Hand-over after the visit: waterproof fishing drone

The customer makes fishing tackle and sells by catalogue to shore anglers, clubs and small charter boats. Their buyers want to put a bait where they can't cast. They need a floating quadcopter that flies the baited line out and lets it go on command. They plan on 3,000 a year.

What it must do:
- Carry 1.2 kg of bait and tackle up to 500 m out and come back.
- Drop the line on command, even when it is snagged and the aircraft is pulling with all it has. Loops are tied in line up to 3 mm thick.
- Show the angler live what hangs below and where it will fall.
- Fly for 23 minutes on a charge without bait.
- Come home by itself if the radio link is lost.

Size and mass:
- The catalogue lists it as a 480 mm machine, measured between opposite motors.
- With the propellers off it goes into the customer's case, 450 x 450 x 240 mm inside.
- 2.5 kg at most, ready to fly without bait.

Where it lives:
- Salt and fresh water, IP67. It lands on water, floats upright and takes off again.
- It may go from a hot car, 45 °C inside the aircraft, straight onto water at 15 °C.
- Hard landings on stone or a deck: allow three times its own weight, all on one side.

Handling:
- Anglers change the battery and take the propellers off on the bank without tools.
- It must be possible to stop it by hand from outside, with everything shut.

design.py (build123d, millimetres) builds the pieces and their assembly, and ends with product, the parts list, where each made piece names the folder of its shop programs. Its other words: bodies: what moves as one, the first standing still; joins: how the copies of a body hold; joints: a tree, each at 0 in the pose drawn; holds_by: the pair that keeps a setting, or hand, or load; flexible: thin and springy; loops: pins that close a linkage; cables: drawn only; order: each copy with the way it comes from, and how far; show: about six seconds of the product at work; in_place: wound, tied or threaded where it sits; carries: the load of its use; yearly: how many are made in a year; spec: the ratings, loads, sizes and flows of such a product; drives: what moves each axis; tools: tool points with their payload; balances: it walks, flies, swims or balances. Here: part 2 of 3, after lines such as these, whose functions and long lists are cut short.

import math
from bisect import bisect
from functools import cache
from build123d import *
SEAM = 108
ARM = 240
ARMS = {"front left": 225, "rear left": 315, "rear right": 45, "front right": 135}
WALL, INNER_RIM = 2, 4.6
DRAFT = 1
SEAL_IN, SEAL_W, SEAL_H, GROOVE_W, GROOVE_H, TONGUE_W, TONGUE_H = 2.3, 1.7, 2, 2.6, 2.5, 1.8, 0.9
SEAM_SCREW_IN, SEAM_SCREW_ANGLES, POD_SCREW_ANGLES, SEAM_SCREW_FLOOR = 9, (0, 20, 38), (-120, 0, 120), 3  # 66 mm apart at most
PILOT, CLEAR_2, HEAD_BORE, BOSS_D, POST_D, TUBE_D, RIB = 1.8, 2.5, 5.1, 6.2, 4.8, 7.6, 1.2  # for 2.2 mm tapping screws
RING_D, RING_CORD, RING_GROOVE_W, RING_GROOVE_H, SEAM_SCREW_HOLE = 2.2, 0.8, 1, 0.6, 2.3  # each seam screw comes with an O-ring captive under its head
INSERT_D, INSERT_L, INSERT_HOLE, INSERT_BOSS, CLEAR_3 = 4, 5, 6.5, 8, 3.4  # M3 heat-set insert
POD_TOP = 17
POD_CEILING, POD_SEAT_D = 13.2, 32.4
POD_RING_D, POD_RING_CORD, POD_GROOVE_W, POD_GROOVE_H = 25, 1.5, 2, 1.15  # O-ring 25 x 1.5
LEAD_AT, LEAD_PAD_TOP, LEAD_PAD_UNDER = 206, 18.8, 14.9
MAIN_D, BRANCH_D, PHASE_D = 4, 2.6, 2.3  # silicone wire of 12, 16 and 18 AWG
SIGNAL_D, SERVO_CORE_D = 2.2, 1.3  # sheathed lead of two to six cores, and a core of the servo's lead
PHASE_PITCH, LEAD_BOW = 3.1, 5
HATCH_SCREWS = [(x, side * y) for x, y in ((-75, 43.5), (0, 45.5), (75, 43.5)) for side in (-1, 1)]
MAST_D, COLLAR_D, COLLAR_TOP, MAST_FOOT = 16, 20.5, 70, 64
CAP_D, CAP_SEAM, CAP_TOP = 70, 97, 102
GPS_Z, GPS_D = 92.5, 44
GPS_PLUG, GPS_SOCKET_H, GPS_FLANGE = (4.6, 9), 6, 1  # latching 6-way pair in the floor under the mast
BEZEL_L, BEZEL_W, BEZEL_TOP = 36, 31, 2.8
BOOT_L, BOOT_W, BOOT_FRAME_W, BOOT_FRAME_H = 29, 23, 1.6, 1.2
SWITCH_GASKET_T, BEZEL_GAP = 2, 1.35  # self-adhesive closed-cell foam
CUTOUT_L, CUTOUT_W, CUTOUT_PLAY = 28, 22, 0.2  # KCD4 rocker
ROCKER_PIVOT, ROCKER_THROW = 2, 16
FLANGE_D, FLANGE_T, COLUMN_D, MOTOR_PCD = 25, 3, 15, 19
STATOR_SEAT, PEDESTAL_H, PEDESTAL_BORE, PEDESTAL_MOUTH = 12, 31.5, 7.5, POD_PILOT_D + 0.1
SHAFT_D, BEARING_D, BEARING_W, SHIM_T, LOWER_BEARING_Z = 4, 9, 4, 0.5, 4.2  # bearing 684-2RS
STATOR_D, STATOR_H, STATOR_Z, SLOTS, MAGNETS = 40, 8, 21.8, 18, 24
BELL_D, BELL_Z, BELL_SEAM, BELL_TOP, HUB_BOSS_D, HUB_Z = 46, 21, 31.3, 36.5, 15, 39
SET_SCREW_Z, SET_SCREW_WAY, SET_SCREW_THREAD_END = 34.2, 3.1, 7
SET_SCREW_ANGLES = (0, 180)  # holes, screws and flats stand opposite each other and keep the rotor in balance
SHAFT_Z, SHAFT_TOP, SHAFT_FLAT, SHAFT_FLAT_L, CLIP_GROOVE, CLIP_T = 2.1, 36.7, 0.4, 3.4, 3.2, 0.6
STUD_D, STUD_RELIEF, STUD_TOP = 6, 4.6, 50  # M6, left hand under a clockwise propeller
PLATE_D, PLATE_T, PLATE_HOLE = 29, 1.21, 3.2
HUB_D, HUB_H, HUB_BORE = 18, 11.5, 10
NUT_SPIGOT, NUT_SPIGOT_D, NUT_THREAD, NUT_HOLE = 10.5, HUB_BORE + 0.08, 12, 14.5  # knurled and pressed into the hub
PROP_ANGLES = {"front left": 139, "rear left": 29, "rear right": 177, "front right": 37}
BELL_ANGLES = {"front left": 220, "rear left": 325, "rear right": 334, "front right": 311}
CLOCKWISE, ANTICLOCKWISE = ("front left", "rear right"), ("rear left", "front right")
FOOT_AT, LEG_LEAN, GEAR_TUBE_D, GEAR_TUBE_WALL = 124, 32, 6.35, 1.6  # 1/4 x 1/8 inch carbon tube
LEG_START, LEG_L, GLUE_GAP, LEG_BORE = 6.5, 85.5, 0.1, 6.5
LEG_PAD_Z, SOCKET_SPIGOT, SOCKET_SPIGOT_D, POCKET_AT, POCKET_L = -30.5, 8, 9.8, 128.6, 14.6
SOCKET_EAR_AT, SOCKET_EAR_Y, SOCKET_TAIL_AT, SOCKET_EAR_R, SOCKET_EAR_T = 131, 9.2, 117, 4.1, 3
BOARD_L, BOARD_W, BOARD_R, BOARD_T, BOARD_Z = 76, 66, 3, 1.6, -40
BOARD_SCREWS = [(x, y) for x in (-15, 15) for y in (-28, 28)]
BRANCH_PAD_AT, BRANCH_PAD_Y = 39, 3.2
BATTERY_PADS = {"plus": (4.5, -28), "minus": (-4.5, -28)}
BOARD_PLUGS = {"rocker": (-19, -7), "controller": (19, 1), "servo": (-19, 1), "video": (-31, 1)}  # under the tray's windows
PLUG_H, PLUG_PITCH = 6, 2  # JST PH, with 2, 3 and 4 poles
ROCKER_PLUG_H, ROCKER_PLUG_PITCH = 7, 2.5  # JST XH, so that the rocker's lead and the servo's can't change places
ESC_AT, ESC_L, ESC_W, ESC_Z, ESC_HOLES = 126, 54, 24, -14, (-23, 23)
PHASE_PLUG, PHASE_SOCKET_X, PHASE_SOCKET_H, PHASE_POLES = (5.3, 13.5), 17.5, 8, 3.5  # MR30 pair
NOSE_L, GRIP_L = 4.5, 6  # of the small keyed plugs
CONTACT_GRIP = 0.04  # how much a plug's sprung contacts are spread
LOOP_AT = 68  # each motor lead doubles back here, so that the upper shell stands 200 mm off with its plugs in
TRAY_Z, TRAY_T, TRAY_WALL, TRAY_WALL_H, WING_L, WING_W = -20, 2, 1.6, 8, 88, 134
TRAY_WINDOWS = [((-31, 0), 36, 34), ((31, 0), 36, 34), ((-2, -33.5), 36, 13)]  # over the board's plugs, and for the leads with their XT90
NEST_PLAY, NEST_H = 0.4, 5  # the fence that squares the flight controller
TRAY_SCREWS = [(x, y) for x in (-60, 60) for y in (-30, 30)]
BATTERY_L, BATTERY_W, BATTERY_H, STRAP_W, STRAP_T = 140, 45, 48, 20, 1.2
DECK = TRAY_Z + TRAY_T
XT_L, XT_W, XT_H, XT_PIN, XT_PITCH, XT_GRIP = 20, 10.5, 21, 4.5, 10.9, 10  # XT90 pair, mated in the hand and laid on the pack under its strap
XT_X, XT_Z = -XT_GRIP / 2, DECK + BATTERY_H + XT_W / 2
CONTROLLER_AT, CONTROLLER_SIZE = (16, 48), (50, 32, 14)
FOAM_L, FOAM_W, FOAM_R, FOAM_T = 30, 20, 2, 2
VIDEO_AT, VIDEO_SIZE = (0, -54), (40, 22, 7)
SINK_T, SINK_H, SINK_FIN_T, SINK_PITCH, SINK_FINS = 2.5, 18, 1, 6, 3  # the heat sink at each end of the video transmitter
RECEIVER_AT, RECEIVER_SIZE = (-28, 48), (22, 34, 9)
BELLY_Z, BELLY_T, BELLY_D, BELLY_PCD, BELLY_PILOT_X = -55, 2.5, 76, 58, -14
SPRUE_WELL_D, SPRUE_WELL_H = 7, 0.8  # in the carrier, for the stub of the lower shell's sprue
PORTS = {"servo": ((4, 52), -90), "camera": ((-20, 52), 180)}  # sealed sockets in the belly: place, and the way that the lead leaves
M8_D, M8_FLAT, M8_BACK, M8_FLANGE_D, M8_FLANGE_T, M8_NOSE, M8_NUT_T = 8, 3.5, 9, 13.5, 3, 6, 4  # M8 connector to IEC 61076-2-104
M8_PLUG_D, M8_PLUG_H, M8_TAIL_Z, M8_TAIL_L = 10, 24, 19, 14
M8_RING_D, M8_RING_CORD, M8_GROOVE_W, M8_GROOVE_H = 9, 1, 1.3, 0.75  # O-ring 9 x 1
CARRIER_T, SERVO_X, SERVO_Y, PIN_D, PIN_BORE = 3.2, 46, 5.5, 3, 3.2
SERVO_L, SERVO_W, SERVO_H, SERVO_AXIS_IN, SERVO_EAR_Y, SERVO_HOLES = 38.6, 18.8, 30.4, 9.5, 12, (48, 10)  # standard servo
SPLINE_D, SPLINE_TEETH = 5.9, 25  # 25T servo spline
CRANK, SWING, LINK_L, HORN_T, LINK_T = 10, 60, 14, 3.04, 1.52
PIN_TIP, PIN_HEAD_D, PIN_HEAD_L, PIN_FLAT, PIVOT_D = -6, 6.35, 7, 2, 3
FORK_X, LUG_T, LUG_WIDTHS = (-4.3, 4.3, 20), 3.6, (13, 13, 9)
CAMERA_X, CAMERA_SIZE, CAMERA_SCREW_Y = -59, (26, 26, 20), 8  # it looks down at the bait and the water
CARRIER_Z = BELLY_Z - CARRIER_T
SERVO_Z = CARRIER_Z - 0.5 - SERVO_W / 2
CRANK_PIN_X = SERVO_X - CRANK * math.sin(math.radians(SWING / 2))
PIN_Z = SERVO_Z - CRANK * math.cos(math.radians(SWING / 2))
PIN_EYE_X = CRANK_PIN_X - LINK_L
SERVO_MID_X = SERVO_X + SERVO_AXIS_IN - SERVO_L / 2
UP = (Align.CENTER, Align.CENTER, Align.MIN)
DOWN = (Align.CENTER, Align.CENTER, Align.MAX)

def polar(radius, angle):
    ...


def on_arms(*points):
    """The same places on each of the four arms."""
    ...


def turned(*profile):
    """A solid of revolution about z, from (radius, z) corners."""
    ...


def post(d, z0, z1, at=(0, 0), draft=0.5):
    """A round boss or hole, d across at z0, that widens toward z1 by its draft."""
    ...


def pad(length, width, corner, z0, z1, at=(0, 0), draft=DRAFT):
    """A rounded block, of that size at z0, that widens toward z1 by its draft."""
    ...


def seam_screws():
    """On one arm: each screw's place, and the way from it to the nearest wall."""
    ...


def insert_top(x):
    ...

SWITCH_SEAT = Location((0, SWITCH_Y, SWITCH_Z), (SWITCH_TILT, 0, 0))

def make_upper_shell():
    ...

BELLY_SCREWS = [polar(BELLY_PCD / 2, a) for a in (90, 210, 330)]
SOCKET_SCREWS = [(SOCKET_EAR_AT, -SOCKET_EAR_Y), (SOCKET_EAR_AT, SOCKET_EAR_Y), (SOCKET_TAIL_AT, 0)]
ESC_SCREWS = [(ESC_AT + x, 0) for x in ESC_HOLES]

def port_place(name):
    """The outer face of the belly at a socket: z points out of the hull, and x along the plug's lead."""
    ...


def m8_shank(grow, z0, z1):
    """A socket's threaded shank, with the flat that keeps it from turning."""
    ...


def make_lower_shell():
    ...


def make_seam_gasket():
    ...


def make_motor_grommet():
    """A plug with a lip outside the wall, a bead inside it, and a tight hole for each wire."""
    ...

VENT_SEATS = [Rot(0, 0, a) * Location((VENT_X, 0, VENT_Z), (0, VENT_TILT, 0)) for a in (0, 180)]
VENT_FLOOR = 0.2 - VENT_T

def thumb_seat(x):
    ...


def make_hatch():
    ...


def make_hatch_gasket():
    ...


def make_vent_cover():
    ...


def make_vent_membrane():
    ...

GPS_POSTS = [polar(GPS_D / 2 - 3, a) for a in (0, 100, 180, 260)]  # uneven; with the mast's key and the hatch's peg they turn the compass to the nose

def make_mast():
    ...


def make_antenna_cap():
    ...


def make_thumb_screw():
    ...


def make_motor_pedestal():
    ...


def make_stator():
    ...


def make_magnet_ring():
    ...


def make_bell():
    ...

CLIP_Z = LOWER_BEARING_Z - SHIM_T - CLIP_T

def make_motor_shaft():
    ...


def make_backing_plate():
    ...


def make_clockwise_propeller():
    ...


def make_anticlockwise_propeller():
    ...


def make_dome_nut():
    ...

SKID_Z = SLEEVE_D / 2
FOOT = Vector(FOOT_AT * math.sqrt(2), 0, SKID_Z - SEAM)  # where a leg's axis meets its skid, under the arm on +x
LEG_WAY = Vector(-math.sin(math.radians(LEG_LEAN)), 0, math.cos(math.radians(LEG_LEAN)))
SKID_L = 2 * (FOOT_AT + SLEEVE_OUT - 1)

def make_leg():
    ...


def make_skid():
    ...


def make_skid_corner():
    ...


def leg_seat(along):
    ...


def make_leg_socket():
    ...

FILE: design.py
# ---------------------------------------------------------------- tray and electrics


def make_power_board():
    with BuildPart() as board:
        with BuildSketch():
            RectangleRounded(BOARD_L, BOARD_W, BOARD_R)
            with Locations(*BOARD_SCREWS):
                Circle(CLEAR_2 / 2, mode=Mode.SUBTRACT)
        extrude(amount=BOARD_T)
    return board.part


def make_battery_tray():
    bay_l, bay_w = BATTERY_L + 1, BATTERY_W + 1
    with BuildPart() as tray:
        with BuildSketch():
            RectangleRounded(bay_l + 2 * TRAY_WALL + 2, bay_w + 2 * TRAY_WALL + 2, 3)
            RectangleRounded(WING_L, WING_W, 6)
            with Locations(*((x, 0) for x, y in TRAY_SCREWS if y > 0)):
                SlotCenterToCenter(2 * TRAY_SCREWS[1][1], 10, rotation=90)
            with Locations(*TRAY_SCREWS):
                Circle(CLEAR_2 / 2, mode=Mode.SUBTRACT)
            for at, length, width in TRAY_WINDOWS:
                with Locations(at):
                    RectangleRounded(length, width, 3, mode=Mode.SUBTRACT)
            with GridLocations(0, BATTERY_W + STRAP_T, 1, 2):
                Rectangle(STRAP_W + 1, STRAP_T + 0.8, mode=Mode.SUBTRACT)
        extrude(amount=TRAY_T)
        # The fence round the battery, open where the strap passes
        fence = pad(bay_l + 2 * TRAY_WALL, bay_w + 2 * TRAY_WALL, 2.2, TRAY_T, TRAY_T + TRAY_WALL_H, draft=-DRAFT) - pad(bay_l, bay_w, 0.6, TRAY_T, TRAY_T + TRAY_WALL_H)
        add(fence - pad(STRAP_W + 4, WING_W, 0, TRAY_T, TRAY_T + TRAY_WALL_H + 1))
        # The fence round the flight controller
        nest_l, nest_w = (size + 2 * NEST_PLAY for size in CONTROLLER_SIZE[:2])
        add(pad(nest_l + 2 * TRAY_WALL, nest_w + 2 * TRAY_WALL, 2 + TRAY_WALL, TRAY_T, TRAY_T + NEST_H, CONTROLLER_AT, -DRAFT) - pad(nest_l, nest_w, 2, TRAY_T, TRAY_T + NEST_H, CONTROLLER_AT))
    return tray.part


def make_battery():
    with BuildPart() as battery:
        Box(BATTERY_L, BATTERY_W, BATTERY_H, align=UP)
        fillet(battery.edges().filter_by(Axis.X), 2)
    return battery.part


def make_battery_strap():
    """It runs under the tray, round the pack and over the XT90 pair."""
    half = [(BATTERY_W / 2, -TRAY_T), (BATTERY_W / 2, BATTERY_H - 0.8), (XT_H / 2 + 0.25, BATTERY_H + XT_W)]
    with BuildSketch() as inside:
        Polygon(*half, *((-y, z) for y, z in half[::-1]), align=None)
        fillet(inside.vertices(), 0.6)
    with BuildPart() as strap:
        with BuildSketch(Plane.YZ):
            offset(inside.sketch, STRAP_T)
            add(inside.sketch, mode=Mode.SUBTRACT)
        extrude(amount=STRAP_W / 2, both=True)
    return strap.part


def xt_nose(less):
    """The keyed nose of an XT90 pair, in the plane across it."""
    w, h = XT_W / 2 - 0.9 - less, XT_H / 2 - 0.9 - less
    return Face(Wire.make_polygon([(XT_L / 2, y, z) for y, z in ((-w, -h), (w, -h), (w, h - 2), (w - 2, h), (2 - w, h), (-w, h - 2))]))


def make_battery_socket():
    with BuildPart() as socket:
        Box(XT_L, XT_W, XT_H)
        extrude(xt_nose(0), 7.5, dir=(-1, 0, 0), mode=Mode.SUBTRACT)
        with Locations(*((XT_L / 2 - 5, 0, way * XT_PITCH / 2) for way in (-1, 1))):
            Cylinder(XT_PIN / 2, 8, rotation=(0, 90, 0))
    return socket.part


def make_battery_plug():
    with BuildPart() as plug:
        with Locations(((XT_L + XT_GRIP) / 2, 0, 0)):
            Box(XT_GRIP, XT_W, XT_H)
        extrude(xt_nose(0.05), 7.3, dir=(-1, 0, 0))
        with Locations(*((XT_L / 2 - 4.5, 0, way * XT_PITCH / 2) for way in (-1, 1))):
            Cylinder((XT_PIN - CONTACT_GRIP) / 2, 8, rotation=(0, 90, 0), mode=Mode.SUBTRACT)
    return plug.part


def keyed_nose(size, depth):
    """The nose of a small plug, below z = 0; two cut corners key it."""
    x, y = (side / 2 - 0.7 for side in size)
    return Solid.extrude(Face(Wire.make_polygon([(-x, -y), (x - 1, -y), (x, 1 - y), (x, y - 1), (x - 1, y), (-x, y)])), (0, 0, -depth))


def make_keyed_plug(size):
    with BuildPart() as plug:
        Box(*size, GRIP_L, align=UP)
        add(keyed_nose([side + CONTACT_GRIP for side in size], NOSE_L))
        chamfer(plug.faces().sort_by(Axis.Z)[0].edges(), 0.3)
    return plug.part


def make_satellite_socket():
    with BuildPart() as socket:
        Box(*GPS_PLUG, GPS_SOCKET_H, align=DOWN)
        add(pad(GPS_PLUG[0] + 2 * GPS_FLANGE, GPS_PLUG[1] + 2 * GPS_FLANGE, 2, -GPS_SOCKET_H, -GPS_SOCKET_H - GPS_FLANGE, draft=0))
        add(keyed_nose(GPS_PLUG, NOSE_L + 0.2), mode=Mode.SUBTRACT)
    return socket.part


ESC_POWER_Y, ESC_SIGNAL_X, ESC_WIRE_Z = 7.5, -19.5, BOARD_T + 3.2
PHASE_SOCKET = Pos(PHASE_SOCKET_X, 0, BOARD_T + PHASE_SOCKET_H)


def make_speed_controller():
    with BuildPart() as esc:
        with BuildSketch():
            RectangleRounded(ESC_L, ESC_W, 3)
            with Locations(*((x, 0) for x in ESC_HOLES)):
                Circle(CLEAR_2 / 2, mode=Mode.SUBTRACT)
        extrude(amount=BOARD_T)
        # Six transistors under a finned heat spreader, the capacitor, the motor's socket, terminals and the signal socket
        with Locations((5, 0, BOARD_T)), GridLocations(8, 7, 2, 3):
            Box(6, 5, 1, align=UP)
        with Locations((5, 0, BOARD_T + 1)):
            Box(18, 21, 1.5, align=UP)
            with GridLocations(0, 4, 1, 6):
                Box(18, 1, 5, align=UP)
        with Locations((-9.5, 0, BOARD_T + 3.9)):
            Cylinder(4, 18, rotation=(90, 0, 0))
        with Locations(PHASE_SOCKET):
            Box(*PHASE_PLUG, PHASE_SOCKET_H, align=DOWN)
            add(keyed_nose(PHASE_PLUG, NOSE_L + 0.2), mode=Mode.SUBTRACT)
        with Locations((2.5 - ESC_L / 2, 0, BOARD_T)), GridLocations(0, 2 * ESC_POWER_Y, 1, 2):
            Box(3, 4, 5, align=UP)
        with Locations((ESC_SIGNAL_X + 2, 0, BOARD_T)):
            Box(4, 7, 4.8, align=UP)
    return esc.part


PORT_H = 2
CONTROLLER_PORTS = {"rear right": (19, 9), "rear left": (19, -9), "front right": (-19, 9), "front left": (-19, -9), "receiver": (-19, 0), "power": (0, 9), "satellite": (4, -9)}
VIDEO_PORTS = {"camera": (12, -3), "power": (-10, -3)}
RECEIVER_PORTS = {"controller": (3, 0)}
# Aerials stand above the waterline, the receiver's two square to each other: foot, height of the bend, tip
AERIAL_D = 1.4
VIDEO_AERIALS = [((-17, -8), 30, (-45, -8))]
RECEIVER_AERIALS = [((-4, 12), 34, (31, 12)), ((-8, -12), 30, (-8, 23))]


def boxed_module(size, ports, aerials=()):
    """A cased module with its sockets and stiff wire aerials on top."""
    with BuildPart() as case:
        with BuildSketch():
            RectangleRounded(size[0], size[1], 2)
        extrude(amount=size[2])
        chamfer(case.faces().sort_by(Axis.Z)[-1].edges(), 0.6)
        with Locations(*((x, y, size[2]) for x, y in ports.values())):
            Box(4, 4, PORT_H, align=UP)
        for foot, height, tip in aerials:
            with BuildLine() as wire:
                FilletPolyline((*foot, size[2]), (*foot, height), (*tip, height), radius=5)
            with BuildSketch(Plane(origin=(*foot, size[2]))):
                Circle(AERIAL_D / 2)
            sweep(path=wire.wire())
    return case.part


def make_video_transmitter():
    """Its case stands on a heat sink, whose fins shed its heat into the hull's air."""
    length, width, _ = VIDEO_SIZE
    reach = length / 2 + SINK_FINS * SINK_PITCH
    with BuildPart() as transmitter:
        add(boxed_module(VIDEO_SIZE, VIDEO_PORTS, VIDEO_AERIALS))
        Box(2 * reach + SINK_FIN_T, width, SINK_T, align=UP)
        with GridLocations(reach + length / 2 + SINK_PITCH, 0, 2, 1), GridLocations(SINK_PITCH, 0, SINK_FINS, 1):
            Box(SINK_FIN_T, width, SINK_H, align=UP)
    return transmitter.part


def make_foam_pad():
    with BuildPart() as foam:
        with BuildSketch():
            RectangleRounded(FOAM_W, FOAM_L, FOAM_R)
        extrude(amount=FOAM_T)
    return foam.part


def make_satellite_module():
    with BuildPart() as module:
        with BuildSketch():
            Circle(GPS_D / 2)
            with Locations(*GPS_POSTS):
                Circle(0.85, mode=Mode.SUBTRACT)
        extrude(amount=1.2)
        Box(24, 24, 5.2, align=UP)
        Box(8, 5, 3, align=DOWN)
    return module.part


SWITCH_DEPTH, TAB_L, TAB_PITCH, TAB_SECTION = 18, 7, 10, (0.8, 6.3)
SWITCH_PLUG = (26, 9, 10)


def make_switch_body():
    with BuildPart() as switch:
        add(pad(BEZEL_L, BEZEL_W, 2.5, BEZEL_GAP, BEZEL_TOP, draft=-10))
        # The step round the boot
        add(pad(BOOT_L + 2 * BOOT_FRAME_W, BOOT_W + 2 * BOOT_FRAME_W, 3, BEZEL_TOP, BEZEL_TOP + BOOT_FRAME_H, draft=-20) - pad(BOOT_L, BOOT_W, 4, BEZEL_TOP, BEZEL_TOP + BOOT_FRAME_H, draft=0))
        with Locations((0, 0, BEZEL_GAP)):
            Box(CUTOUT_L, CUTOUT_W, SWITCH_DEPTH + BEZEL_GAP, align=DOWN)
        with Locations((0, 0, -3)):
            Box(23, 16, 10, align=UP, mode=Mode.SUBTRACT)
        # Its two catches and three tabs
        with BuildSketch(Plane.XZ):
            Polygon((-CUTOUT_L / 2, -8), (CUTOUT_L / 2, -8), (CUTOUT_L / 2 + 0.6, -WALL - 0.05), (CUTOUT_L / 2 - 1, -WALL - 0.05), (CUTOUT_L / 2 - 1, -4), (1 - CUTOUT_L / 2, -4), (1 - CUTOUT_L / 2, -WALL - 0.05), (-CUTOUT_L / 2 - 0.6, -WALL - 0.05), align=None)
        extrude(amount=5, both=True)
        with Locations((0, 0, -SWITCH_DEPTH)), GridLocations(TAB_PITCH, 0, 3, 1):
            Box(*TAB_SECTION, TAB_L, align=DOWN)
        with Locations((0, 0, ROCKER_PIVOT)):
            Cylinder(1.05, 19, rotation=(90, 0, 0), mode=Mode.SUBTRACT)
    return switch.part


def make_switch_plug():
    with BuildPart() as plug:
        Box(*SWITCH_PLUG, align=DOWN)
        with GridLocations(TAB_PITCH, 0, 3, 1):
            Box(*(side - CONTACT_GRIP for side in TAB_SECTION), TAB_L + 0.5, align=DOWN, mode=Mode.SUBTRACT)
    return plug.part


SWITCH_GASKET_EDGES = [(CUTOUT_L + 0.4, CUTOUT_W + 0.4, 0.5), (BEZEL_L, BEZEL_W, 2.5)]


def make_switch_gasket():
    hole, outside = SWITCH_GASKET_EDGES
    with BuildPart() as gasket:
        with BuildSketch():
            RectangleRounded(*outside)
            RectangleRounded(*hole, mode=Mode.SUBTRACT)
        extrude(amount=SWITCH_GASKET_T)
    return gasket.part


def make_rocker():
    with BuildPart() as rocker:
        with BuildSketch(Plane.XZ):
            Polygon((-10.5, -2.5), (10.5, -2.5), (10.5, 4.6), (0, 3.8), (-10.5, 4.6), align=None)
        extrude(amount=7.5, both=True)
        Cylinder(1, 18.6, rotation=(90, 0, 0))
    return rocker.part


def make_switch_boot():
    with BuildPart() as boot:
        add(pad(BOOT_L, BOOT_W, 4, 0, 6.9, draft=-12))
        fillet(boot.faces().sort_by(Axis.Z)[-1].edges(), 1.8)
        add(pad(BOOT_L - 1.2, BOOT_W - 1.2, 3.4, 0, 6.2, draft=-12), mode=Mode.SUBTRACT)
    return boot.part


# ---------------------------------------------------------------- bait release and camera

SERVO_SCREWS = [(SERVO_MID_X + a * SERVO_HOLES[0] / 2, SERVO_Z + b * SERVO_HOLES[1] / 2) for a in (-1, 1) for b in (-1, 1)]
SERVO_POST_W, SERVO_POST_T, SERVO_EAR_T = 4.4, 7.4, 2.5
CAMERA_SCREWS = [(CAMERA_X, way * CAMERA_SCREW_Y) for way in (-1, 1)]
TO_RIGHT = Rot(-90, 0, 0)  # turns z to +y


def servo_pilots():
    return [post(PILOT, SERVO_EAR_Y - SERVO_POST_T - 0.4, SERVO_EAR_Y + 1, draft=0).moved(Pos(x, 0, z) * TO_RIGHT) for x, z in SERVO_SCREWS]


def sprue_well():
    return post(SPRUE_WELL_D, BELLY_Z - SPRUE_WELL_H, BELLY_Z, draft=30)


def carrier_blank():
    foot = SERVO_Z - SERVO_W / 2
    with BuildPart() as carrier:
        with BuildSketch(Plane.XY.offset(CARRIER_Z)):
            Circle(BELLY_D / 2 - 2)
            with Locations((CAMERA_X + 8, 0)):
                RectangleRounded(CAMERA_SIZE[0] + 16, CAMERA_SIZE[1], 3)
            with Locations((SERVO_MID_X, 10)):
                RectangleRounded(SERVO_HOLES[0] + 12, 32, 4)
            with Locations(*BELLY_SCREWS):
                Circle(CLEAR_3 / 2, mode=Mode.SUBTRACT)
            with Locations(*CAMERA_SCREWS):
                Circle(1.4, mode=Mode.SUBTRACT)
        extrude(amount=CARRIER_T)
        add(post(7.9, BELLY_Z + 1, BELLY_Z, (BELLY_PILOT_X, 0)))
        add(sprue_well(), mode=Mode.SUBTRACT)
        # The fork that carries the pin on both sides of the line, and the pin's guide
        add([pad(LUG_T - 0.2, width, 0.6, PIN_Z - 4.5, CARRIER_Z, (x, 0), 0.5) for x, width in zip(FORK_X, LUG_WIDTHS)])
        # Posts for the servo's ears
        for way in (-1, 1):
            x = SERVO_MID_X + way * SERVO_HOLES[0] / 2
            add(pad(SERVO_POST_W, SERVO_POST_T, 0, foot, CARRIER_Z, (x, SERVO_EAR_Y - SERVO_POST_T / 2), 0.5) & Solid.make_box(200, 20, 40).moved(Pos(0, SERVO_EAR_Y - 20, foot)))
        add(servo_pilots(), mode=Mode.SUBTRACT)
    return carrier.part


def make_release_carrier():
    with BuildPart() as carrier:
        add(carrier_blank())
        add(post(PIN_BORE, FORK_X[0] - LUG_T, FORK_X[-1] + LUG_T, draft=0).moved(Location((0, 0, PIN_Z), (0, 90, 0))), mode=Mode.SUBTRACT)
    return carrier.part


def spline_points(grow=0):
    return [polar(SPLINE_D / 2 + grow - 0.25 * (k % 2), k * 180 / SPLINE_TEETH) for k in range(2 * SPLINE_TEETH)]


HORN_BACK = HORN_T - PIN_FLAT


def make_servo_case():
    with BuildPart() as case:
        with Locations((SERVO_MID_X, SERVO_Y + SERVO_H / 2, SERVO_Z)):
            Box(SERVO_L, SERVO_H, SERVO_W)
        fillet(case.edges().filter_by(Axis.Y), 1.5)
        with Locations((SERVO_MID_X, SERVO_EAR_Y + SERVO_EAR_T / 2, SERVO_Z)):
            Box(SERVO_HOLES[0] + 6, SERVO_EAR_T, SERVO_W - 1)
        add(post(13, HORN_BACK + 1, SERVO_Y + 1, draft=0).moved(Pos(SERVO_X, 0, SERVO_Z) * TO_RIGHT))
        add(post(7.6, 0, SERVO_Y + 3, draft=0).moved(Pos(SERVO_X, 0, SERVO_Z) * TO_RIGHT), mode=Mode.SUBTRACT)
        add([post(2.8, 0, 20, draft=0).moved(Pos(x, 0, z) * TO_RIGHT) for x, z in SERVO_SCREWS], mode=Mode.SUBTRACT)
    return case.part


def make_servo_output():
    with BuildPart() as output:
        with BuildSketch(Plane.XY.offset(0.3)):
            Polygon(*spline_points(), align=None)
        extrude(amount=HORN_T - 0.3)
        add(post(7.5, HORN_T, PIN_FLAT + SERVO_Y + 2.95, draft=0))
        Cylinder(1.5, 7, align=UP, mode=Mode.SUBTRACT)
    return output.part


HORN_HUB_R, HORN_TIP_R, LINK_W, LINK_EYE = 5.5, 3.2, 6.4, PIVOT_D + 0.1
HORN_LEAN = math.degrees(math.acos((HORN_HUB_R - HORN_TIP_R) / CRANK))


def make_servo_horn():
    lean, tip = HORN_LEAN, Vector(CRANK, 0)
    with BuildPart() as horn:
        with BuildSketch():
            with BuildLine():
                ThreePointArc(polar(HORN_HUB_R, lean), (-HORN_HUB_R, 0), polar(HORN_HUB_R, -lean))
                Line(polar(HORN_HUB_R, -lean), tip + polar(HORN_TIP_R, -lean))
                ThreePointArc(tip + polar(HORN_TIP_R, -lean), (CRANK + HORN_TIP_R, 0), tip + polar(HORN_TIP_R, lean))
                Line(tip + polar(HORN_TIP_R, lean), polar(HORN_HUB_R, lean))
            make_face()
            Polygon(*spline_points(0.02), align=None, mode=Mode.SUBTRACT)
            with Locations(tip):
                Circle(1, mode=Mode.SUBTRACT)
        extrude(amount=HORN_T)
    return horn.part


def make_release_link():
    with BuildPart() as link:
        with BuildSketch():
            SlotCenterToCenter(LINK_L, LINK_W)
            with GridLocations(LINK_L, 0, 2, 1):
                Circle(LINK_EYE / 2, mode=Mode.SUBTRACT)
        extrude(amount=LINK_T)
    return link.part


PIN_EYE = PIN_EYE_X - PIN_TIP
PIN_L = PIN_EYE + 3


def make_release_pin():
    r, head, neck = PIN_D / 2, PIN_HEAD_D / 2, PIN_L - PIN_HEAD_L
    with BuildPart() as pin:
        add(turned((0, 0), (r - 0.5, 0), (r, 0.8), (r, neck), (head - 0.3, neck), (head, neck + 0.3), (head, PIN_L), (0, PIN_L)))
        with Locations((0, -PIN_FLAT, neck)):
            Box(PIN_HEAD_D, 3, PIN_HEAD_L, align=(Align.CENTER, Align.MAX, Align.MIN), mode=Mode.SUBTRACT)
        with Locations((0, 0, PIN_EYE)):
            Cylinder(1, PIN_HEAD_D + 1, rotation=(90, 0, 0), mode=Mode.SUBTRACT)
    return pin.part


def make_camera():
    length, width, height = CAMERA_SIZE
    with BuildPart() as camera:
        Box(length, width, height, align=DOWN)
        fillet(camera.edges().filter_by(Axis.Z), 2)
        add(turned((0, 0), (9, 0), (9, 4), (8.4, 4.6), (6.6, 4.6), (6.6, 3.4), (0, 3.9)).moved(Location((0, 0, -height), (180, 0, 0))))
        with GridLocations(0, 2 * CAMERA_SCREW_Y, 1, 2):
            Cylinder(1.25, 5, align=DOWN, mode=Mode.SUBTRACT)
    return camera.part


def make_m8_socket():
    inner, outer = ((M8_RING_D + M8_RING_CORD + way * M8_GROOVE_W) / 2 for way in (-1, 1))
    flange, top = M8_FLANGE_D / 2, M8_FLANGE_T + M8_NOSE
    with BuildPart() as socket:
        add(turned((0, 0), (inner, 0), (inner, M8_GROOVE_H), (outer, M8_GROOVE_H), (outer, 0), (flange, 0), (flange, M8_FLANGE_T - 0.5), (flange - 0.5, M8_FLANGE_T),
                   (M8_D / 2, M8_FLANGE_T), (M8_D / 2, top - 0.6), (M8_D / 2 - 0.6, top), (0, top)))
        add(m8_shank(0, 0, -M8_BACK))
    return socket.part


def make_m8_plug():
    """An angled plug, moulded on its lead; its coupling ring is drawn in one with it"""
    r, mouth = M8_PLUG_D / 2, M8_FLANGE_T + 1.5
    with BuildPart() as plug:
        add(turned((M8_D / 2, mouth), (r, mouth), (r, mouth + 8), (r - 1, mouth + 8), (r - 1, M8_PLUG_H - 1), (r - 2, M8_PLUG_H), (0, M8_PLUG_H), (0, M8_FLANGE_T + M8_NOSE), (M8_D / 2, M8_FLANGE_T + M8_NOSE)))
        add(post(5, M8_TAIL_L, 0, draft=4).moved(Location((0, 0, M8_TAIL_Z), (0, 90, 0))))
    return plug.part


# ---------------------------------------------------------------- standard parts


def make_button_screw(length):
    with BuildPart() as screw:
        add(turned((0, -length), (1.15, -length), (1.5, 0.36 - length), (1.5, 0), (2.85, 0), (2.85, 0.25), (2.6, 0.66), (2, 1.25), (1.25, 1.65), (0, 1.65)))
        with BuildSketch(Plane.XY.offset(0.6)):
            RegularPolygon(1, 6, major_radius=False)
        extrude(amount=2, mode=Mode.SUBTRACT)
    return screw.part


def make_pan_screw(d, length, head, height, point):
    with BuildPart() as screw:
        add(turned((0, -length), (d / 2 - point / 2, -length), (d / 2, point - length), (d / 2, 0), (head / 2, 0), (head / 2, height * 0.55), (head / 3, height), (0, height)))
        with Locations((0, 0, height * 0.45)), PolarLocations(0, 2, 0, 180):
            Box(head / 2, 0.5, height, align=UP, mode=Mode.SUBTRACT)
    return screw.part


def make_sealing_screw():
    with BuildPart() as screw:
        add(make_pan_screw(RING_D, 9.5, HEAD_BORE - 0.3, 2.3, 1.76))
        add(make_ring(RING_D, RING_D + 2 * RING_GROOVE_W, RING_GROOVE_H), mode=Mode.SUBTRACT)
    return screw.part


def make_thin_nut():
    with BuildPart() as nut:
        with BuildSketch():
            RegularPolygon(6.5, 6, major_radius=False)
            Circle(M8_D / 2, mode=Mode.SUBTRACT)
        extrude(amount=M8_NUT_T)
        add(turned((0, 0), (6.5, 0), (7.8, 0.75), (7.8, M8_NUT_T - 0.75), (6.5, M8_NUT_T), (0, M8_NUT_T)), mode=Mode.INTERSECT)
    return nut.part


def make_set_screw():
    with BuildPart() as screw:
        add(turned((0, -4), (1.15, -4), (1.5, -3.64), (1.5, 0), (0, 0)))
        with BuildSketch():
            RegularPolygon(0.75, 6, major_radius=False)
        extrude(amount=-1.5, mode=Mode.SUBTRACT)
    return screw.part


PIVOT_SHOULDER = LINK_T + 0.2


def make_pivot_screw():
    with BuildPart() as screw:
        add(turned((0, -3), (0.8, -3), (1, -2.8), (1, 0), (PIVOT_D / 2, 0), (PIVOT_D / 2, PIVOT_SHOULDER), (2.4, PIVOT_SHOULDER), (2.4, PIVOT_SHOULDER + 1.5), (0, PIVOT_SHOULDER + 1.5)))
        with BuildSketch(Plane.XY.offset(PIVOT_SHOULDER + 0.4)):
            RegularPolygon(0.75, 6, major_radius=False)
        extrude(amount=2, mode=Mode.SUBTRACT)
    return screw.part


def make_ring(bore, outside, height):
    with BuildPart() as ring:
        Cylinder(outside / 2, height, align=UP)
        Cylinder(bore / 2, height, align=UP, mode=Mode.SUBTRACT)
    return ring.part


def make_insert():
    with BuildPart() as insert:
        Cylinder(INSERT_D / 2, INSERT_L, align=DOWN)
        Cylinder(1.5, INSERT_L, align=DOWN, mode=Mode.SUBTRACT)
    return insert.part


def make_e_clip():
    with BuildPart() as clip:
        with BuildSketch():
            Circle(3.5)
            Circle(CLIP_GROOVE / 2, mode=Mode.SUBTRACT)
            Rectangle(4, 2.7, align=(Align.MIN, Align.CENTER), mode=Mode.SUBTRACT)
        extrude(amount=CLIP_T)
    return clip.part


def make_o_ring(bore, cord):
    with BuildPart() as ring:
        Torus((bore + cord) / 2, cord / 2)
    return ring.part


# ---------------------------------------------------------------- places

HULL = Pos(0, 0, SEAM)
FLIP = Rot(180, 0, 0)
ARM_PLACES = {name: HULL * Rot(0, 0, angle) for name, angle in ARMS.items()}
PODS = {name: place * Pos(ARM, 0, POD_TOP) for name, place in ARM_PLACES.items()}
BELLS = {name: PODS[name] * Rot(0, 0, BELL_ANGLES[name] - angle) for name, angle in ARMS.items()}
PROPS = {name: PODS[name] * Location((0, 0, HUB_Z), (0, 0, PROP_ANGLES[name] - angle)) for name, angle in ARMS.items()}
BEARING_Z = (LOWER_BEARING_Z, PEDESTAL_H - BEARING_W)
PLATE_Z = POD_CEILING - POD_TOP - PLATE_T
SEAM_SCREWS = on_arms(*(at for at, _ in seam_screws()))
SWITCH = HULL * SWITCH_SEAT
XT = HULL * Location((XT_X, 0, XT_Z), (90, 0, 0))
GPS_SOCKET = HULL * Pos(0, 0, MAST_FOOT - GPS_SOCKET_H) * FLIP
PORT_PLACES = {name: HULL * port_place(name) for name in PORTS}
HORN = HULL * Plane(origin=(SERVO_X, -PIN_FLAT, SERVO_Z), x_dir=(CRANK_PIN_X - SERVO_X, 0, PIN_Z - SERVO_Z), z_dir=(0, 1, 0)).location
FOAM_PLACES = [Pos(CONTROLLER_AT[0] - 12, CONTROLLER_AT[1]), Pos(CONTROLLER_AT[0] + 12, CONTROLLER_AT[1]), Pos(RECEIVER_AT), Pos(VIDEO_AT) * Rot(0, 0, 90)]


def corner_place(angle):
    foot, way = FOOT.rotate(Axis.Z, angle), LEG_WAY.rotate(Axis.Z, angle)
    return HULL * Plane(origin=foot, x_dir=(-math.copysign(1, foot.X), 0, 0), z_dir=(0, way.Y, way.Z)).location


def spot(place, *point):
    return (place * Pos(*point)).position


def heading(place, *way):
    return spot(place, *way) - place.position


if __name__ == "__main__":
    insert, grommet, o_ring, thumb_screw = make_insert(), make_motor_grommet(), make_o_ring(RING_D, RING_CORD), make_thumb_screw()
    tapping, button_screw, camera_screw, pivot_screw = make_pan_screw(2.2, 9.5, 4.2, 1.83, 1.76), make_button_screw(8), make_pan_screw(2.5, 6, 5, 2.1, 0.3), make_pivot_screw()
    pedestal, stator, magnet_ring, bell, shaft, nut = make_motor_pedestal(), make_stator(), make_magnet_ring(), make_bell(), make_motor_shaft(), make_dome_nut()
    outer_ring, inner_ring, shim, e_clip, set_screw = make_ring(5.7, BEARING_D, BEARING_W), make_ring(SHAFT_D, 5.6, BEARING_W), make_ring(SHAFT_D + 0.1, 5.6, SHIM_T), make_e_clip(), make_set_screw()

    plate, pod_ring, clockwise, anticlockwise = make_backing_plate(), make_o_ring(POD_RING_D, POD_RING_CORD), make_clockwise_propeller(), make_anticlockwise_propeller()
    leg, skid, corner, socket = make_leg(), make_skid(), make_skid_corner(), make_leg_socket()
    esc, foam, vent_cover, membrane = make_speed_controller(), make_foam_pad(), make_vent_cover(), make_vent_membrane()
    sealing_screw, phase_plug = make_sealing_screw(), make_keyed_plug(PHASE_PLUG)
    m8_socket, m8_plug, m8_ring, m8_nut = make_m8_socket(), make_m8_plug(), make_o_ring(M8_RING_D, M8_RING_CORD), make_thin_nut()
    arms, pods, bells, ports = ARM_PLACES.values(), PODS.values(), BELLS.values(), PORT_PLACES.values()
    assembly = Compound(children=[
        HULL * make_lower_shell(),  # Lower shell-1
        HULL * make_upper_shell(),  # Upper shell-1
        HULL * Pos(0, 0, -(GROOVE_H + TONGUE_H) / 2) * make_seam_gasket(),  # Seam gasket-1
        *[HULL * Pos(p.X, p.Y, -SEAM_SCREW_FLOOR - RING_GROOVE_H / 2) * o_ring for p in SEAM_SCREWS],  # Boss O-ring
        *[HULL * Pos(p.X, p.Y, -SEAM_SCREW_FLOOR) * FLIP * sealing_screw for p in SEAM_SCREWS],  # Seam screw
        *[HULL * Pos(x, y, insert_top(x)) * insert for x, y in HATCH_SCREWS],  # Insert
        *[HULL * Pos(p.X, p.Y, LEG_PAD_Z) * FLIP * insert for p in on_arms(*SOCKET_SCREWS)],  # Insert
        *[HULL * Pos(p.X, p.Y, BELLY_Z) * FLIP * insert for p in BELLY_SCREWS],  # Insert
        *[arm * Pos(LEAD_AT, 0, LEAD_PAD_TOP) * grommet for arm in arms],  # Motor grommet
        PORT_PLACES["servo"] * m8_socket,  # Servo socket-1
        PORT_PLACES["camera"] * m8_socket,  # Camera socket-1
        *[port * Pos(0, 0, M8_GROOVE_H / 2) * m8_ring for port in ports],  # Belly O-ring
        *[port * Pos(0, 0, -BELLY_T - M8_NUT_T) * m8_nut for port in ports],  # Belly nut
        PORT_PLACES["servo"] * m8_plug,  # Servo plug-1
        PORT_PLACES["camera"] * m8_plug,  # Camera plug-1
        SWITCH * make_switch_gasket(),  # Switch gasket-1
        SWITCH * make_switch_body(),  # Switch body-1
        SWITCH * Location((0, 0, ROCKER_PIVOT), (0, -ROCKER_THROW / 2, 0)) * make_rocker(),  # Rocker-1
        SWITCH * Pos(0, 0, BEZEL_TOP) * make_switch_boot(),  # Switch boot-1
        SWITCH * Pos(0, 0, -SWITCH_DEPTH) * make_switch_plug(),  # Switch plug-1
        HULL * make_hatch_gasket(),  # Hatch gasket-1
        HULL * make_hatch(),  # Hatch-1
        *[HULL * Pos(x, y, thumb_seat(x)) * thumb_screw for x, y in HATCH_SCREWS],  # Thumb screw
        *[HULL * seat * Pos(0, 0, VENT_FLOOR) * membrane for seat in VENT_SEATS],  # Vent membrane
        *[HULL * seat * Pos(0, 0, VENT_FLOOR) * vent_cover for seat in VENT_SEATS],  # Vent cover
        HULL * make_mast(),  # Mast-1
        HULL * Pos(0, 0, GPS_Z) * make_satellite_module(),  # Satellite module-1
        GPS_SOCKET * make_satellite_socket(),  # Satellite socket-1
        GPS_SOCKET * make_keyed_plug(GPS_PLUG),  # Satellite plug-1
        HULL * Pos(0, 0, CAP_SEAM) * make_antenna_cap(),  # Antenna cap-1
        *[pod * pedestal for pod in pods],  # Motor pedestal
        *[pod * Pos(0, 0, STATOR_Z) * stator for pod in pods],  # Stator
        *[pod * Pos(0, 0, z) * outer_ring for pod in pods for z in BEARING_Z],  # Bearing outer ring
        *[pod * Pos(0, 0, z) * inner_ring for pod in pods for z in BEARING_Z],  # Bearing inner ring
        *[pod * Pos(0, 0, z) * shim for pod in pods for z in (LOWER_BEARING_Z - SHIM_T, PEDESTAL_H)],  # Shim
        *[place * shaft for place in bells],  # Motor shaft
        *[pod * Pos(0, 0, CLIP_Z) * e_clip for pod in pods],  # Shaft clip
        *[place * Pos(0, 0, BELL_Z) * magnet_ring for place in bells],  # Magnet ring
        *[BELLS[name] * bell for name in CLOCKWISE],  # Left hand bell
        *[BELLS[name] * bell for name in ANTICLOCKWISE],  # Right hand bell
        *[place * Rot(0, 0, a) * Location((SHAFT_D / 2 - SHAFT_FLAT + 4, 0, SET_SCREW_Z), (0, 90, 0)) * set_screw for place in bells for a in SET_SCREW_ANGLES],  # Set screw
        *[pod * Pos(0, 0, PLATE_Z + PLATE_T + POD_GROOVE_H / 2) * pod_ring for pod in pods],  # Motor O-ring
        *[pod * Pos(0, 0, PLATE_Z) * plate for pod in pods],  # Backing plate
        *[pod * Pos(polar(MOTOR_PCD / 2, a)) * Pos(0, 0, PLATE_Z) * FLIP * button_screw for pod in pods for a in range(45, 360, 90)],  # Motor screw
        *[PROPS[name] * clockwise for name in CLOCKWISE],  # Clockwise propeller
        *[PROPS[name] * anticlockwise for name in ANTICLOCKWISE],  # Anticlockwise propeller
        *[PROPS[name] * Pos(0, 0, HUB_H) * nut for name in CLOCKWISE],  # Black dome nut
        *[PROPS[name] * Pos(0, 0, HUB_H) * nut for name in ANTICLOCKWISE],  # Silver dome nut
        *[arm * socket for arm in arms],  # Leg socket
        *[HULL * Pos(p.X, p.Y, LEG_PAD_Z - SOCKET_EAR_T) * FLIP * button_screw for p in on_arms(*SOCKET_SCREWS)],  # Socket screw
        *[arm * leg_seat(LEG_START) * leg for arm in arms],  # Leg
        *[corner_place(angle) * corner for angle in ARMS.values()],  # Skid corner
        *[Location((-SKID_L / 2, side * FOOT_AT, SKID_Z), (0, 90, 0)) * skid for side in (-1, 1)],  # Skid
        HULL * Pos(0, 0, BOARD_Z) * make_power_board(),  # Power board-1
        *[arm * Pos(ESC_AT, 0, ESC_Z) * esc for arm in arms],  # Speed controller
        *[arm * Pos(ESC_AT, 0, ESC_Z) * PHASE_SOCKET * phase_plug for arm in arms],  # Motor plug
        HULL * Pos(0, 0, TRAY_Z) * make_battery_tray(),  # Battery tray-1
        *[HULL * Pos(x, y, BOARD_Z + BOARD_T) * tapping for x, y in BOARD_SCREWS],  # Board screw
        *[HULL * Pos(p.X, p.Y, ESC_Z + BOARD_T) * tapping for p in on_arms(*ESC_SCREWS)],  # Board screw
        *[HULL * Pos(x, y, DECK) * tapping for x, y in TRAY_SCREWS],  # Tray screw
        *[HULL * Pos(0, 0, DECK) * place * foam for place in FOAM_PLACES],  # Foam pad
        HULL * Pos(*CONTROLLER_AT, DECK + FOAM_T) * boxed_module(CONTROLLER_SIZE, CONTROLLER_PORTS),  # Flight controller-1
        HULL * Pos(*RECEIVER_AT, DECK + FOAM_T) * boxed_module(RECEIVER_SIZE, RECEIVER_PORTS, RECEIVER_AERIALS),  # Radio receiver-1
        HULL * Pos(*VIDEO_AT, DECK + FOAM_T) * make_video_transmitter(),  # Video transmitter-1
        XT * make_battery_socket(),  # Battery socket-1
        XT * make_battery_plug(),  # Battery plug-1
        HULL * Pos(0, 0, DECK) * make_battery(),  # Battery-1
        HULL * Pos(0, 0, DECK) * make_battery_strap(),  # Battery strap-1
        HULL * make_release_carrier(),  # Release carrier-1
        *[HULL * Pos(p.X, p.Y, CARRIER_Z) * FLIP * button_screw for p in BELLY_SCREWS],  # Carrier screw
        HULL * make_servo_case(),  # Servo case-1
        *[HULL * Pos(x, SERVO_EAR_Y + SERVO_EAR_T, z) * TO_RIGHT * tapping for x, z in SERVO_SCREWS],  # Servo screw
        HORN * make_servo_output(),  # Servo output-1
        HORN * make_servo_horn(),  # Servo horn-1
        HORN * Pos(0, 0, -0.5) * make_ring(3.2, 7, 0.5),  # Horn washer-1
        HORN * Pos(0, 0, -0.5) * FLIP * make_button_screw(6),  # Horn screw-1
        HULL * Pos((CRANK_PIN_X + PIN_EYE_X) / 2, -PIN_FLAT - LINK_T - 0.1, PIN_Z) * TO_RIGHT * make_release_link(),  # Release link-1
        HULL * Location((PIN_TIP, 0, PIN_Z), (0, 90, 0)) * make_release_pin(),  # Release pin-1
        *[HULL * Pos(x, -PIN_FLAT, PIN_Z) * TO_RIGHT * FLIP * pivot_screw for x in (CRANK_PIN_X, PIN_EYE_X)],  # Pivot screw
        HULL * Pos(CAMERA_X, 0, CARRIER_Z) * make_camera(),  # Camera-1
        *[HULL * Pos(x, y, BELLY_Z) * camera_screw for x, y in CAMERA_SCREWS],  # Camera screw
    ])


# ---------------------------------------------------------------- wiring


def cable(d, colour, *corners):
    """A cable on the hull that runs from corner to corner and rounds each of them."""
    first, last = (corners[1] - corners[0]).normalized(), (corners[-1] - corners[-2]).normalized()
    through = [(corners[0], first)]
    for a, b, c in zip(corners, corners[1:], corners[2:]):
        come, go = (b - a).normalized(), (c - b).normalized()
        half = math.radians(come.get_angle(go)) / 2
        radius = 3.25 * d
        middle = b + (go - come).normalized() * radius * (1 / math.cos(half) - 1)
        through += [(b - come * radius * math.tan(half), come), (middle, (come + go).normalized()), (b + go * radius * math.tan(half), go)]
    through.append((corners[-1], last))
    return {"d": d, "finish": f"{colour} rubber", "through": [["frame", at, way] for at, way in through]}


def route(place, *points):
    return [spot(place, *p) for p in points]


def from_port(at, size, port, z):
    """Up from a module's socket to that height."""
    x, y = at[0] + port[0], at[1] + port[1]
    return route(HULL, (x, y, DECK + FOAM_T + size[2] + PORT_H), (x, y, z))


def from_controller(port, z):
    return from_port(CONTROLLER_AT, CONTROLLER_SIZE, CONTROLLER_PORTS[port], z)


def from_board(plug, z=TRAY_Z - 4):
    top = BOARD_Z + BOARD_T + (ROCKER_PLUG_H if plug == "rocker" else PLUG_H)
    return route(HULL, (*BOARD_PLUGS[plug], top), (*BOARD_PLUGS[plug], z))


def from_belly(name, z):
    """Up from the back of a socket in the belly to that height."""
    return route(HULL, (*PORTS[name][0], BELLY_Z + M8_BACK), (*PORTS[name][0], z))


def motor_lead(k):
    """One phase, on the arm along +x: down the column, in a bow to the grommet, then round its loop to the plug."""
    y, pole, plug_x, low = k * PHASE_PITCH, k * PHASE_POLES, ESC_AT + PHASE_SOCKET_X, LEAD_PAD_TOP + 8.6
    plug_top = ESC_Z + BOARD_T + PHASE_SOCKET_H + GRIP_L
    outside = [(ARM - 10.2, y, POD_TOP + STATOR_Z), (ARM - 10.2, y, low), (LEAD_AT + 12, y - LEAD_BOW, low), (LEAD_AT, y, low)]
    return outside + [(LEAD_AT, y, 4.5), (150, y, 18), (LOOP_AT, y, 27), (LOOP_AT, y, 10.5), (plug_x, pole, 10.5), (plug_x, pole, plug_top)]


def wiring():
    esc_z, under, cables = ESC_Z + ESC_WIRE_Z, TRAY_Z - 4, []
    detours = {"rear right": [(46, 64, 9), (60, 64, -2)], "front right": [(-22, 54, 9), (-52, 57, 0)], "rear left": [(44, 29, 9), (79, 29, 6), (79, -38, 6), (62, -54, 0)], "front left": [(-26, 27.5, 9), (-79, 29, 6), (-79, -38, 6), (-62, -54, 0)]}
    for name, arm in ARM_PLACES.items():
        cables += [cable(PHASE_D, "black", *route(arm, *motor_lead(k))) for k in (-1, 0, 1)]
        for k, colour in ((1, "red"), (-1, "black")):
            cables.append(cable(BRANCH_D, colour, *route(arm, (BRANCH_PAD_AT, k * BRANCH_PAD_Y, BOARD_Z + BOARD_T), (BRANCH_PAD_AT, k * BRANCH_PAD_Y, -27), (72, k * 4, -27), (88, k * ESC_POWER_Y, esc_z), (ESC_AT - ESC_L / 2 + 1, k * ESC_POWER_Y, esc_z))))
        cables.append(cable(SIGNAL_D, "white", *from_controller(name, 9), *route(HULL, *detours[name]), *route(arm, (94, 0, esc_z), (ESC_AT + ESC_SIGNAL_X, 0, esc_z))))
    # The pack's leads lie on its top, within its outline. The aircraft's rise beside it and turn back over it; let out, they reach 60 mm above the hatch.
    for k, colour, pole, side, turn in ((1, "red", "plus", -36.2, -37), (-1, "black", "minus", -31.8, -31)):
        y, (pad_x, pad_y) = k * XT_PITCH / 2, BATTERY_PADS[pole]
        cables.append(cable(MAIN_D, colour, *route(HULL, (BATTERY_L / 2 - 5, y, DECK + BATTERY_H), (53, y, XT_Z + 8), (28, y, XT_Z), (XT_X + XT_L / 2 + XT_GRIP, y, XT_Z))))
        cables.append(cable(MAIN_D, colour, *route(HULL, (XT_X - XT_L / 2, y, XT_Z), (turn, y, XT_Z), (turn, side, XT_Z), (pad_x, side, XT_Z), (pad_x, -30, TRAY_Z), (pad_x, pad_y, BOARD_Z + BOARD_T))))
    switch_end = (-SWITCH_PLUG[0] / 2, 0, -SWITCH_DEPTH - SWITCH_PLUG[2] / 2)
    port_z, camera_side = BELLY_Z - M8_TAIL_Z, (CAMERA_X, CAMERA_SIZE[1] / 2)
    tails = {name: spot(place, M8_TAIL_L, 0, M8_TAIL_Z) for name, place in PORT_PLACES.items()}
    servo_inside = from_belly("servo", under) + from_board("servo")[::-1]
    servo_outside = [tails["servo"], *route(HULL, (tails["servo"].X, 30, port_z), (SERVO_MID_X - SERVO_L / 2, 30, port_z))]
    for k, colour in ((-1, "red"), (0, "brown"), (1, "orange")):
        cables.append(cable(SERVO_CORE_D, colour, *(p + (k * PLUG_PITCH, 0, 0) for p in servo_inside)))
        cables.append(cable(SERVO_CORE_D, colour, *(p + (0, 0, k * (SERVO_CORE_D + 0.1)) for p in servo_outside)))
    cables += [
        # The rocker's lead has a loop that lets its plug out through the cut-out
        cable(SIGNAL_D, "yellow", *from_board("rocker"), *route(HULL, (-12, -36, under), (-12, -40, 22), (-36, -42, 28)), *route(SWITCH, (-38, *switch_end[1:]), switch_end)),
        cable(SIGNAL_D, "grey", *from_board("controller"), *route(HULL, (16, 73, under), (16, 73, 9)), *from_controller("power", 9)[::-1]),
        cable(SIGNAL_D, "grey", *from_port(RECEIVER_AT, RECEIVER_SIZE, RECEIVER_PORTS["controller"], 8), *from_controller("receiver", 8)[::-1]),
        cable(SIGNAL_D, "black", spot(HULL, 0, 0, GPS_Z - 3), spot(GPS_SOCKET, 0, 0, -GPS_SOCKET_H - GPS_FLANGE)),
        # The satellite lead lets the hatch rise 100 mm, to be unplugged
        cable(SIGNAL_D, "black", spot(GPS_SOCKET, 0, 0, GRIP_L), *route(HULL, (0, 0, 45), (-50, 10, 42), (-50, 31, 35), (-22, 34, 20)), *from_controller("satellite", 20)[::-1]),
        cable(SIGNAL_D, "red", *from_board("video"), *route(HULL, (-31, -20, under), (-17, -36, under), (-17, -38, 1)), *from_port(VIDEO_AT, VIDEO_SIZE, VIDEO_PORTS["power"], 1)[::-1]),
        cable(SIGNAL_D, "black", *from_belly("camera", under - 4), *route(HULL, (12, -12, under - 4), (12, -37.5, under - 4), (12, -38, 1)), *from_port(VIDEO_AT, VIDEO_SIZE, VIDEO_PORTS["camera"], 1)[::-1]),
        cable(SIGNAL_D, "black", tails["camera"], *route(HULL, (CAMERA_X, tails["camera"].Y, port_z), (*camera_side, port_z))),
    ]
    return cables


# ---------------------------------------------------------------- the product


def copies(name, first, last=None):
    return [f"{name}-{k}" for k in (range(first, last + 1) if last else range(1, first + 1))]


def put(names, way=None, travel=30):
    return {"put": [names] if isinstance(names, str) else names, **({"from": way, "travel": travel} if way is not None else {})}


def thread(male, d, pitch, start, end):
    return {"male": male, "d": d, "pitch": pitch, "from": start, "to": end}


ABOVE, BELOW, LEFT, RIGHT, FRONT, REAR = [0, 0, 1], [0, 0, -1], [0, -1, 0], [0, 1, 0], [-1, 0, 0], [1, 0, 0]
ROTORS = list(enumerate(ARMS, 1))
BELL_OF = {**{n: f"Left hand bell-{k}" for k, n in enumerate(CLOCKWISE, 1)}, **{n: f"Right hand bell-{k}" for k, n in enumerate(ANTICLOCKWISE, 1)}}
PROP_OF = {**{n: f"Clockwise propeller-{k}" for k, n in enumerate(CLOCKWISE, 1)}, **{n: f"Anticlockwise propeller-{k}" for k, n in enumerate(ANTICLOCKWISE, 1)}}
NUT_OF = {**{n: f"Black dome nut-{k}" for k, n in enumerate(CLOCKWISE, 1)}, **{n: f"Silver dome nut-{k}" for k, n in enumerate(ANTICLOCKWISE, 1)}}
SKID_OF = {"front left": 1, "rear left": 1, "rear right": 2, "front right": 2}
# Left hand bells and black nuts have left hand threads, as their programs cut them; a listed thread has no hand
STUD = [thread(True, STUD_D, 1, [0, 0, HUB_Z + 2], [0, 0, STUD_TOP])]
NUT = [thread(False, STUD_D, 1, [0, 0, -NUT_SPIGOT], [0, 0, NUT_THREAD - NUT_SPIGOT])]
MOTOR = "frameless brushless outrunner motor 4008, 400 rpm/V, 22.2 V 350 W, epoxy coated"
SERVO = "waterproof metal gear servo 38.6 x 18.8 x 34.9, 1.18 N m, 4.8 to 6 V"
ROCKER = "lit rocker switch KCD4 24 V 16 A with boot"
BEARING = "stainless ball bearing 684-2RS, 4 x 9 x 4, rubber sealed on both sides"
SEALING_SCREW = "self-sealing pan head tapping screw 2.2 x 9.5 with captive O-ring, stainless"
CARBON_TUBE = "pultruded carbon fibre tube 6.35 x 1.6, cut to {:g}"
M8_SOCKET = [thread(True, M8_D, 1, [0, 0, -1], [0, 0, -M8_BACK]), thread(True, M8_D, 1, [0, 0, M8_FLANGE_T], [0, 0, M8_FLANGE_T + M8_NOSE])]
M8_PLUG = [thread(False, M8_D, 1, [0, 0, M8_FLANGE_T + 1.5], [0, 0, M8_FLANGE_T + M8_NOSE])]


def motor_steps(k, name):
    low, high = 2 * k - 1, 2 * k
    return [
        # The finished rotor is trimmed with balancing putty under its rim, which is left undrawn
        {"group": f"{name} rotor", "steps": [
            put(BELL_OF[name]),
            put(f"Motor shaft-{k}", BELOW, 10),
            *(put(f"Set screw-{n}", heading(BELLS[name], *polar(1, a)), 25) for n, a in enumerate(SET_SCREW_ANGLES, low)),
            put(f"Magnet ring-{k}", BELOW, 45)]},
        {"group": f"{name} motor", "steps": [
            put(f"Motor pedestal-{k}"),
            put([f"Bearing outer ring-{high}", f"Bearing inner ring-{high}"], ABOVE, 10),
            put(f"Stator-{k}", ABOVE, 15),
            put(f"Shim-{high}", ABOVE, 5),
            # A tube anvil comes up the open bore and backs the upper inner ring while the shaft goes in
            put(f"@{name} rotor", ABOVE, 45),
            # The lower bearing follows under a sleeve that bears on both its rings, with the flange and the bell's boss backed
            put([f"Bearing outer ring-{low}", f"Bearing inner ring-{low}"], BELOW, 12),
            put(f"Shim-{low}", BELOW, 8),
            put(f"Shaft clip-{k}", heading(PODS[name], -1, 0, 0), 18)]},
        {"group": f"{name} propeller", "steps": [put(PROP_OF[name]), put(NUT_OF[name], ABOVE, 15)]},
    ]


def gear_steps(side):
    ends = [(k, name) for k, name in ROTORS if SKID_OF[name] == side]
    return {"group": f"gear {side}", "steps": [
        put(f"Skid-{side}"),
        *(put(f"Skid corner-{k}", FRONT if "front" in name else REAR, 35) for k, name in ends),
        *(put(f"{piece}-{k}", heading(ARM_PLACES[name], *LEG_WAY), 30) for k, name in ends for piece in ("Leg", "Leg socket"))]}


product = {
    "name": "Waterproof fishing quadcopter, 480 mm",
    "yearly": 3000,
    "pieces": {
        "Upper shell": {"folder": "upper_shell", "material": "ABS", "finish": "white plastic"},
        "Lower shell": {"folder": "lower_shell", "material": "ABS", "finish": "white plastic"},
        "Seam gasket": {"folder": "seam_gasket", "material": "silicone", "finish": "light grey rubber"},
        "Motor grommet": {"folder": "motor_grommet", "material": "rubber EPDM", "finish": "black rubber"},
        "Hatch": {"folder": "hatch", "material": "ABS", "finish": "white plastic"},
        "Hatch gasket": {"folder": "hatch_gasket", "material": "foam", "finish": "light grey rubber"},
        "Switch gasket": {"folder": "switch_gasket", "material": "foam", "finish": "black rubber"},
        "Vent cover": {"folder": "vent_cover", "material": "ABS", "finish": "black plastic"},
        "Mast": {"folder": "mast", "material": "ABS", "finish": "white plastic"},
        "Antenna cap": {"folder": "antenna_cap", "material": "ABS", "finish": "white plastic"},
        "Motor pedestal": {"folder": "motor_pedestal", "material": "aluminium 6061-T6", "finish": "black anodised"},
        "Motor shaft": {"folder": "motor_shaft", "material": "stainless steel 316", "finish": "stainless steel"},
        "Left hand bell": {"folder": "left_hand_bell", "material": "aluminium 6061-T6", "finish": "black anodised", "threads": STUD},
        "Right hand bell": {"folder": "right_hand_bell", "material": "aluminium 6061-T6", "finish": "black anodised", "threads": STUD},
        "Backing plate": {"folder": "backing_plate", "material": "aluminium 5052-H32", "finish": "aluminium"},
        "Clockwise propeller": {"folder": "clockwise_propeller", "material": "PA6-GF30", "finish": "#3a3938 plastic"},
        "Anticlockwise propeller": {"folder": "anticlockwise_propeller", "material": "PA6-GF30", "finish": "#3a3938 plastic"},
        "Black dome nut": {"folder": "black_dome_nut", "material": "aluminium 6061-T6", "finish": "black anodised", "threads": NUT},
        "Silver dome nut": {"folder": "silver_dome_nut", "material": "aluminium 6061-T6", "finish": "aluminium", "threads": NUT},
        "Leg socket": {"folder": "leg_socket", "material": "PA6-GF30", "finish": "black plastic"},
        "Skid corner": {"folder": "skid_corner", "material": "PA6-GF30", "finish": "black plastic"},
        "Power board": {"folder": "power_board", "material": "FR4", "finish": "green plastic"},
        "Battery tray": {"folder": "battery_tray", "material": "ABS", "finish": "dark grey plastic"},
        "Foam pad": {"folder": "foam_pad", "material": "foam", "finish": "grey rubber"},
        "Release carrier": {"folder": "release_carrier", "material": "PA6-GF30", "finish": "black plastic"},
        "Servo horn": {"folder": "servo_horn", "material": "aluminium 6061-T6", "finish": "aluminium"},
        "Release link": {"folder": "release_link", "material": "phosphor bronze", "finish": "bronze"},
        "Release pin": {"folder": "release_pin", "material": "stainless steel 316", "finish": "stainless steel"},
        "Stator": {"bought": MOTOR, "material": "copper", "finish": "copper", "grams": 42},
        "Magnet ring": {"bought": MOTOR, "material": "steel", "finish": "black paint", "grams": 21},
        **{name: {"bought": BEARING, "material": "stainless steel", "finish": "stainless steel"} for name in ("Bearing outer ring", "Bearing inner ring")},
        "Leg": {"bought": CARBON_TUBE.format(LEG_L), "material": "carbon fibre", "finish": "black plastic", "grams": 3.2},
        "Skid": {"bought": CARBON_TUBE.format(SKID_L), "material": "carbon fibre", "finish": "black plastic", "grams": 10},
        "Shim": {"bought": "shim washer 4 x 5.6 x 0.5, stainless", "material": "stainless steel", "finish": "stainless steel"},
        "Shaft clip": {"bought": "DIN6799 3.2", "material": "stainless steel", "finish": "stainless steel"},
        "Set screw": {"bought": "ISO4026 M3x4", "material": "stainless steel", "finish": "stainless steel"},
        # The O-ring in the groove under its head is left undrawn
        "Motor screw": {"bought": "self-sealing button head screw M3 x 8 with O-ring, stainless", "material": "stainless steel", "finish": "stainless steel", "threads": [thread(True, 3, 0.5, [0, 0, 0], [0, 0, -8])]},
        **{name: {"bought": "ISO7380 M3x8", "material": "stainless steel", "finish": "stainless steel"} for name in ("Socket screw", "Carrier screw")},
        "Horn screw": {"bought": "ISO7380 M3x6", "material": "stainless steel", "finish": "stainless steel"},
        **{name: {"bought": "TAPPING 2.2x9.5", "material": "stainless steel", "finish": "stainless steel"} for name in ("Board screw", "Tray screw", "Servo screw")},
        "Seam screw": {"bought": SEALING_SCREW, "material": "stainless steel", "finish": "stainless steel", "threads": [thread(True, RING_D, -0.8, [0, 0, 0], [0, 0, -9.5])]},
        "Camera screw": {"bought": "ISO7045 M2.5x6", "material": "stainless steel", "finish": "stainless steel"},
        "Horn washer": {"bought": "ISO7089 M3", "material": "stainless steel", "finish": "stainless steel"},
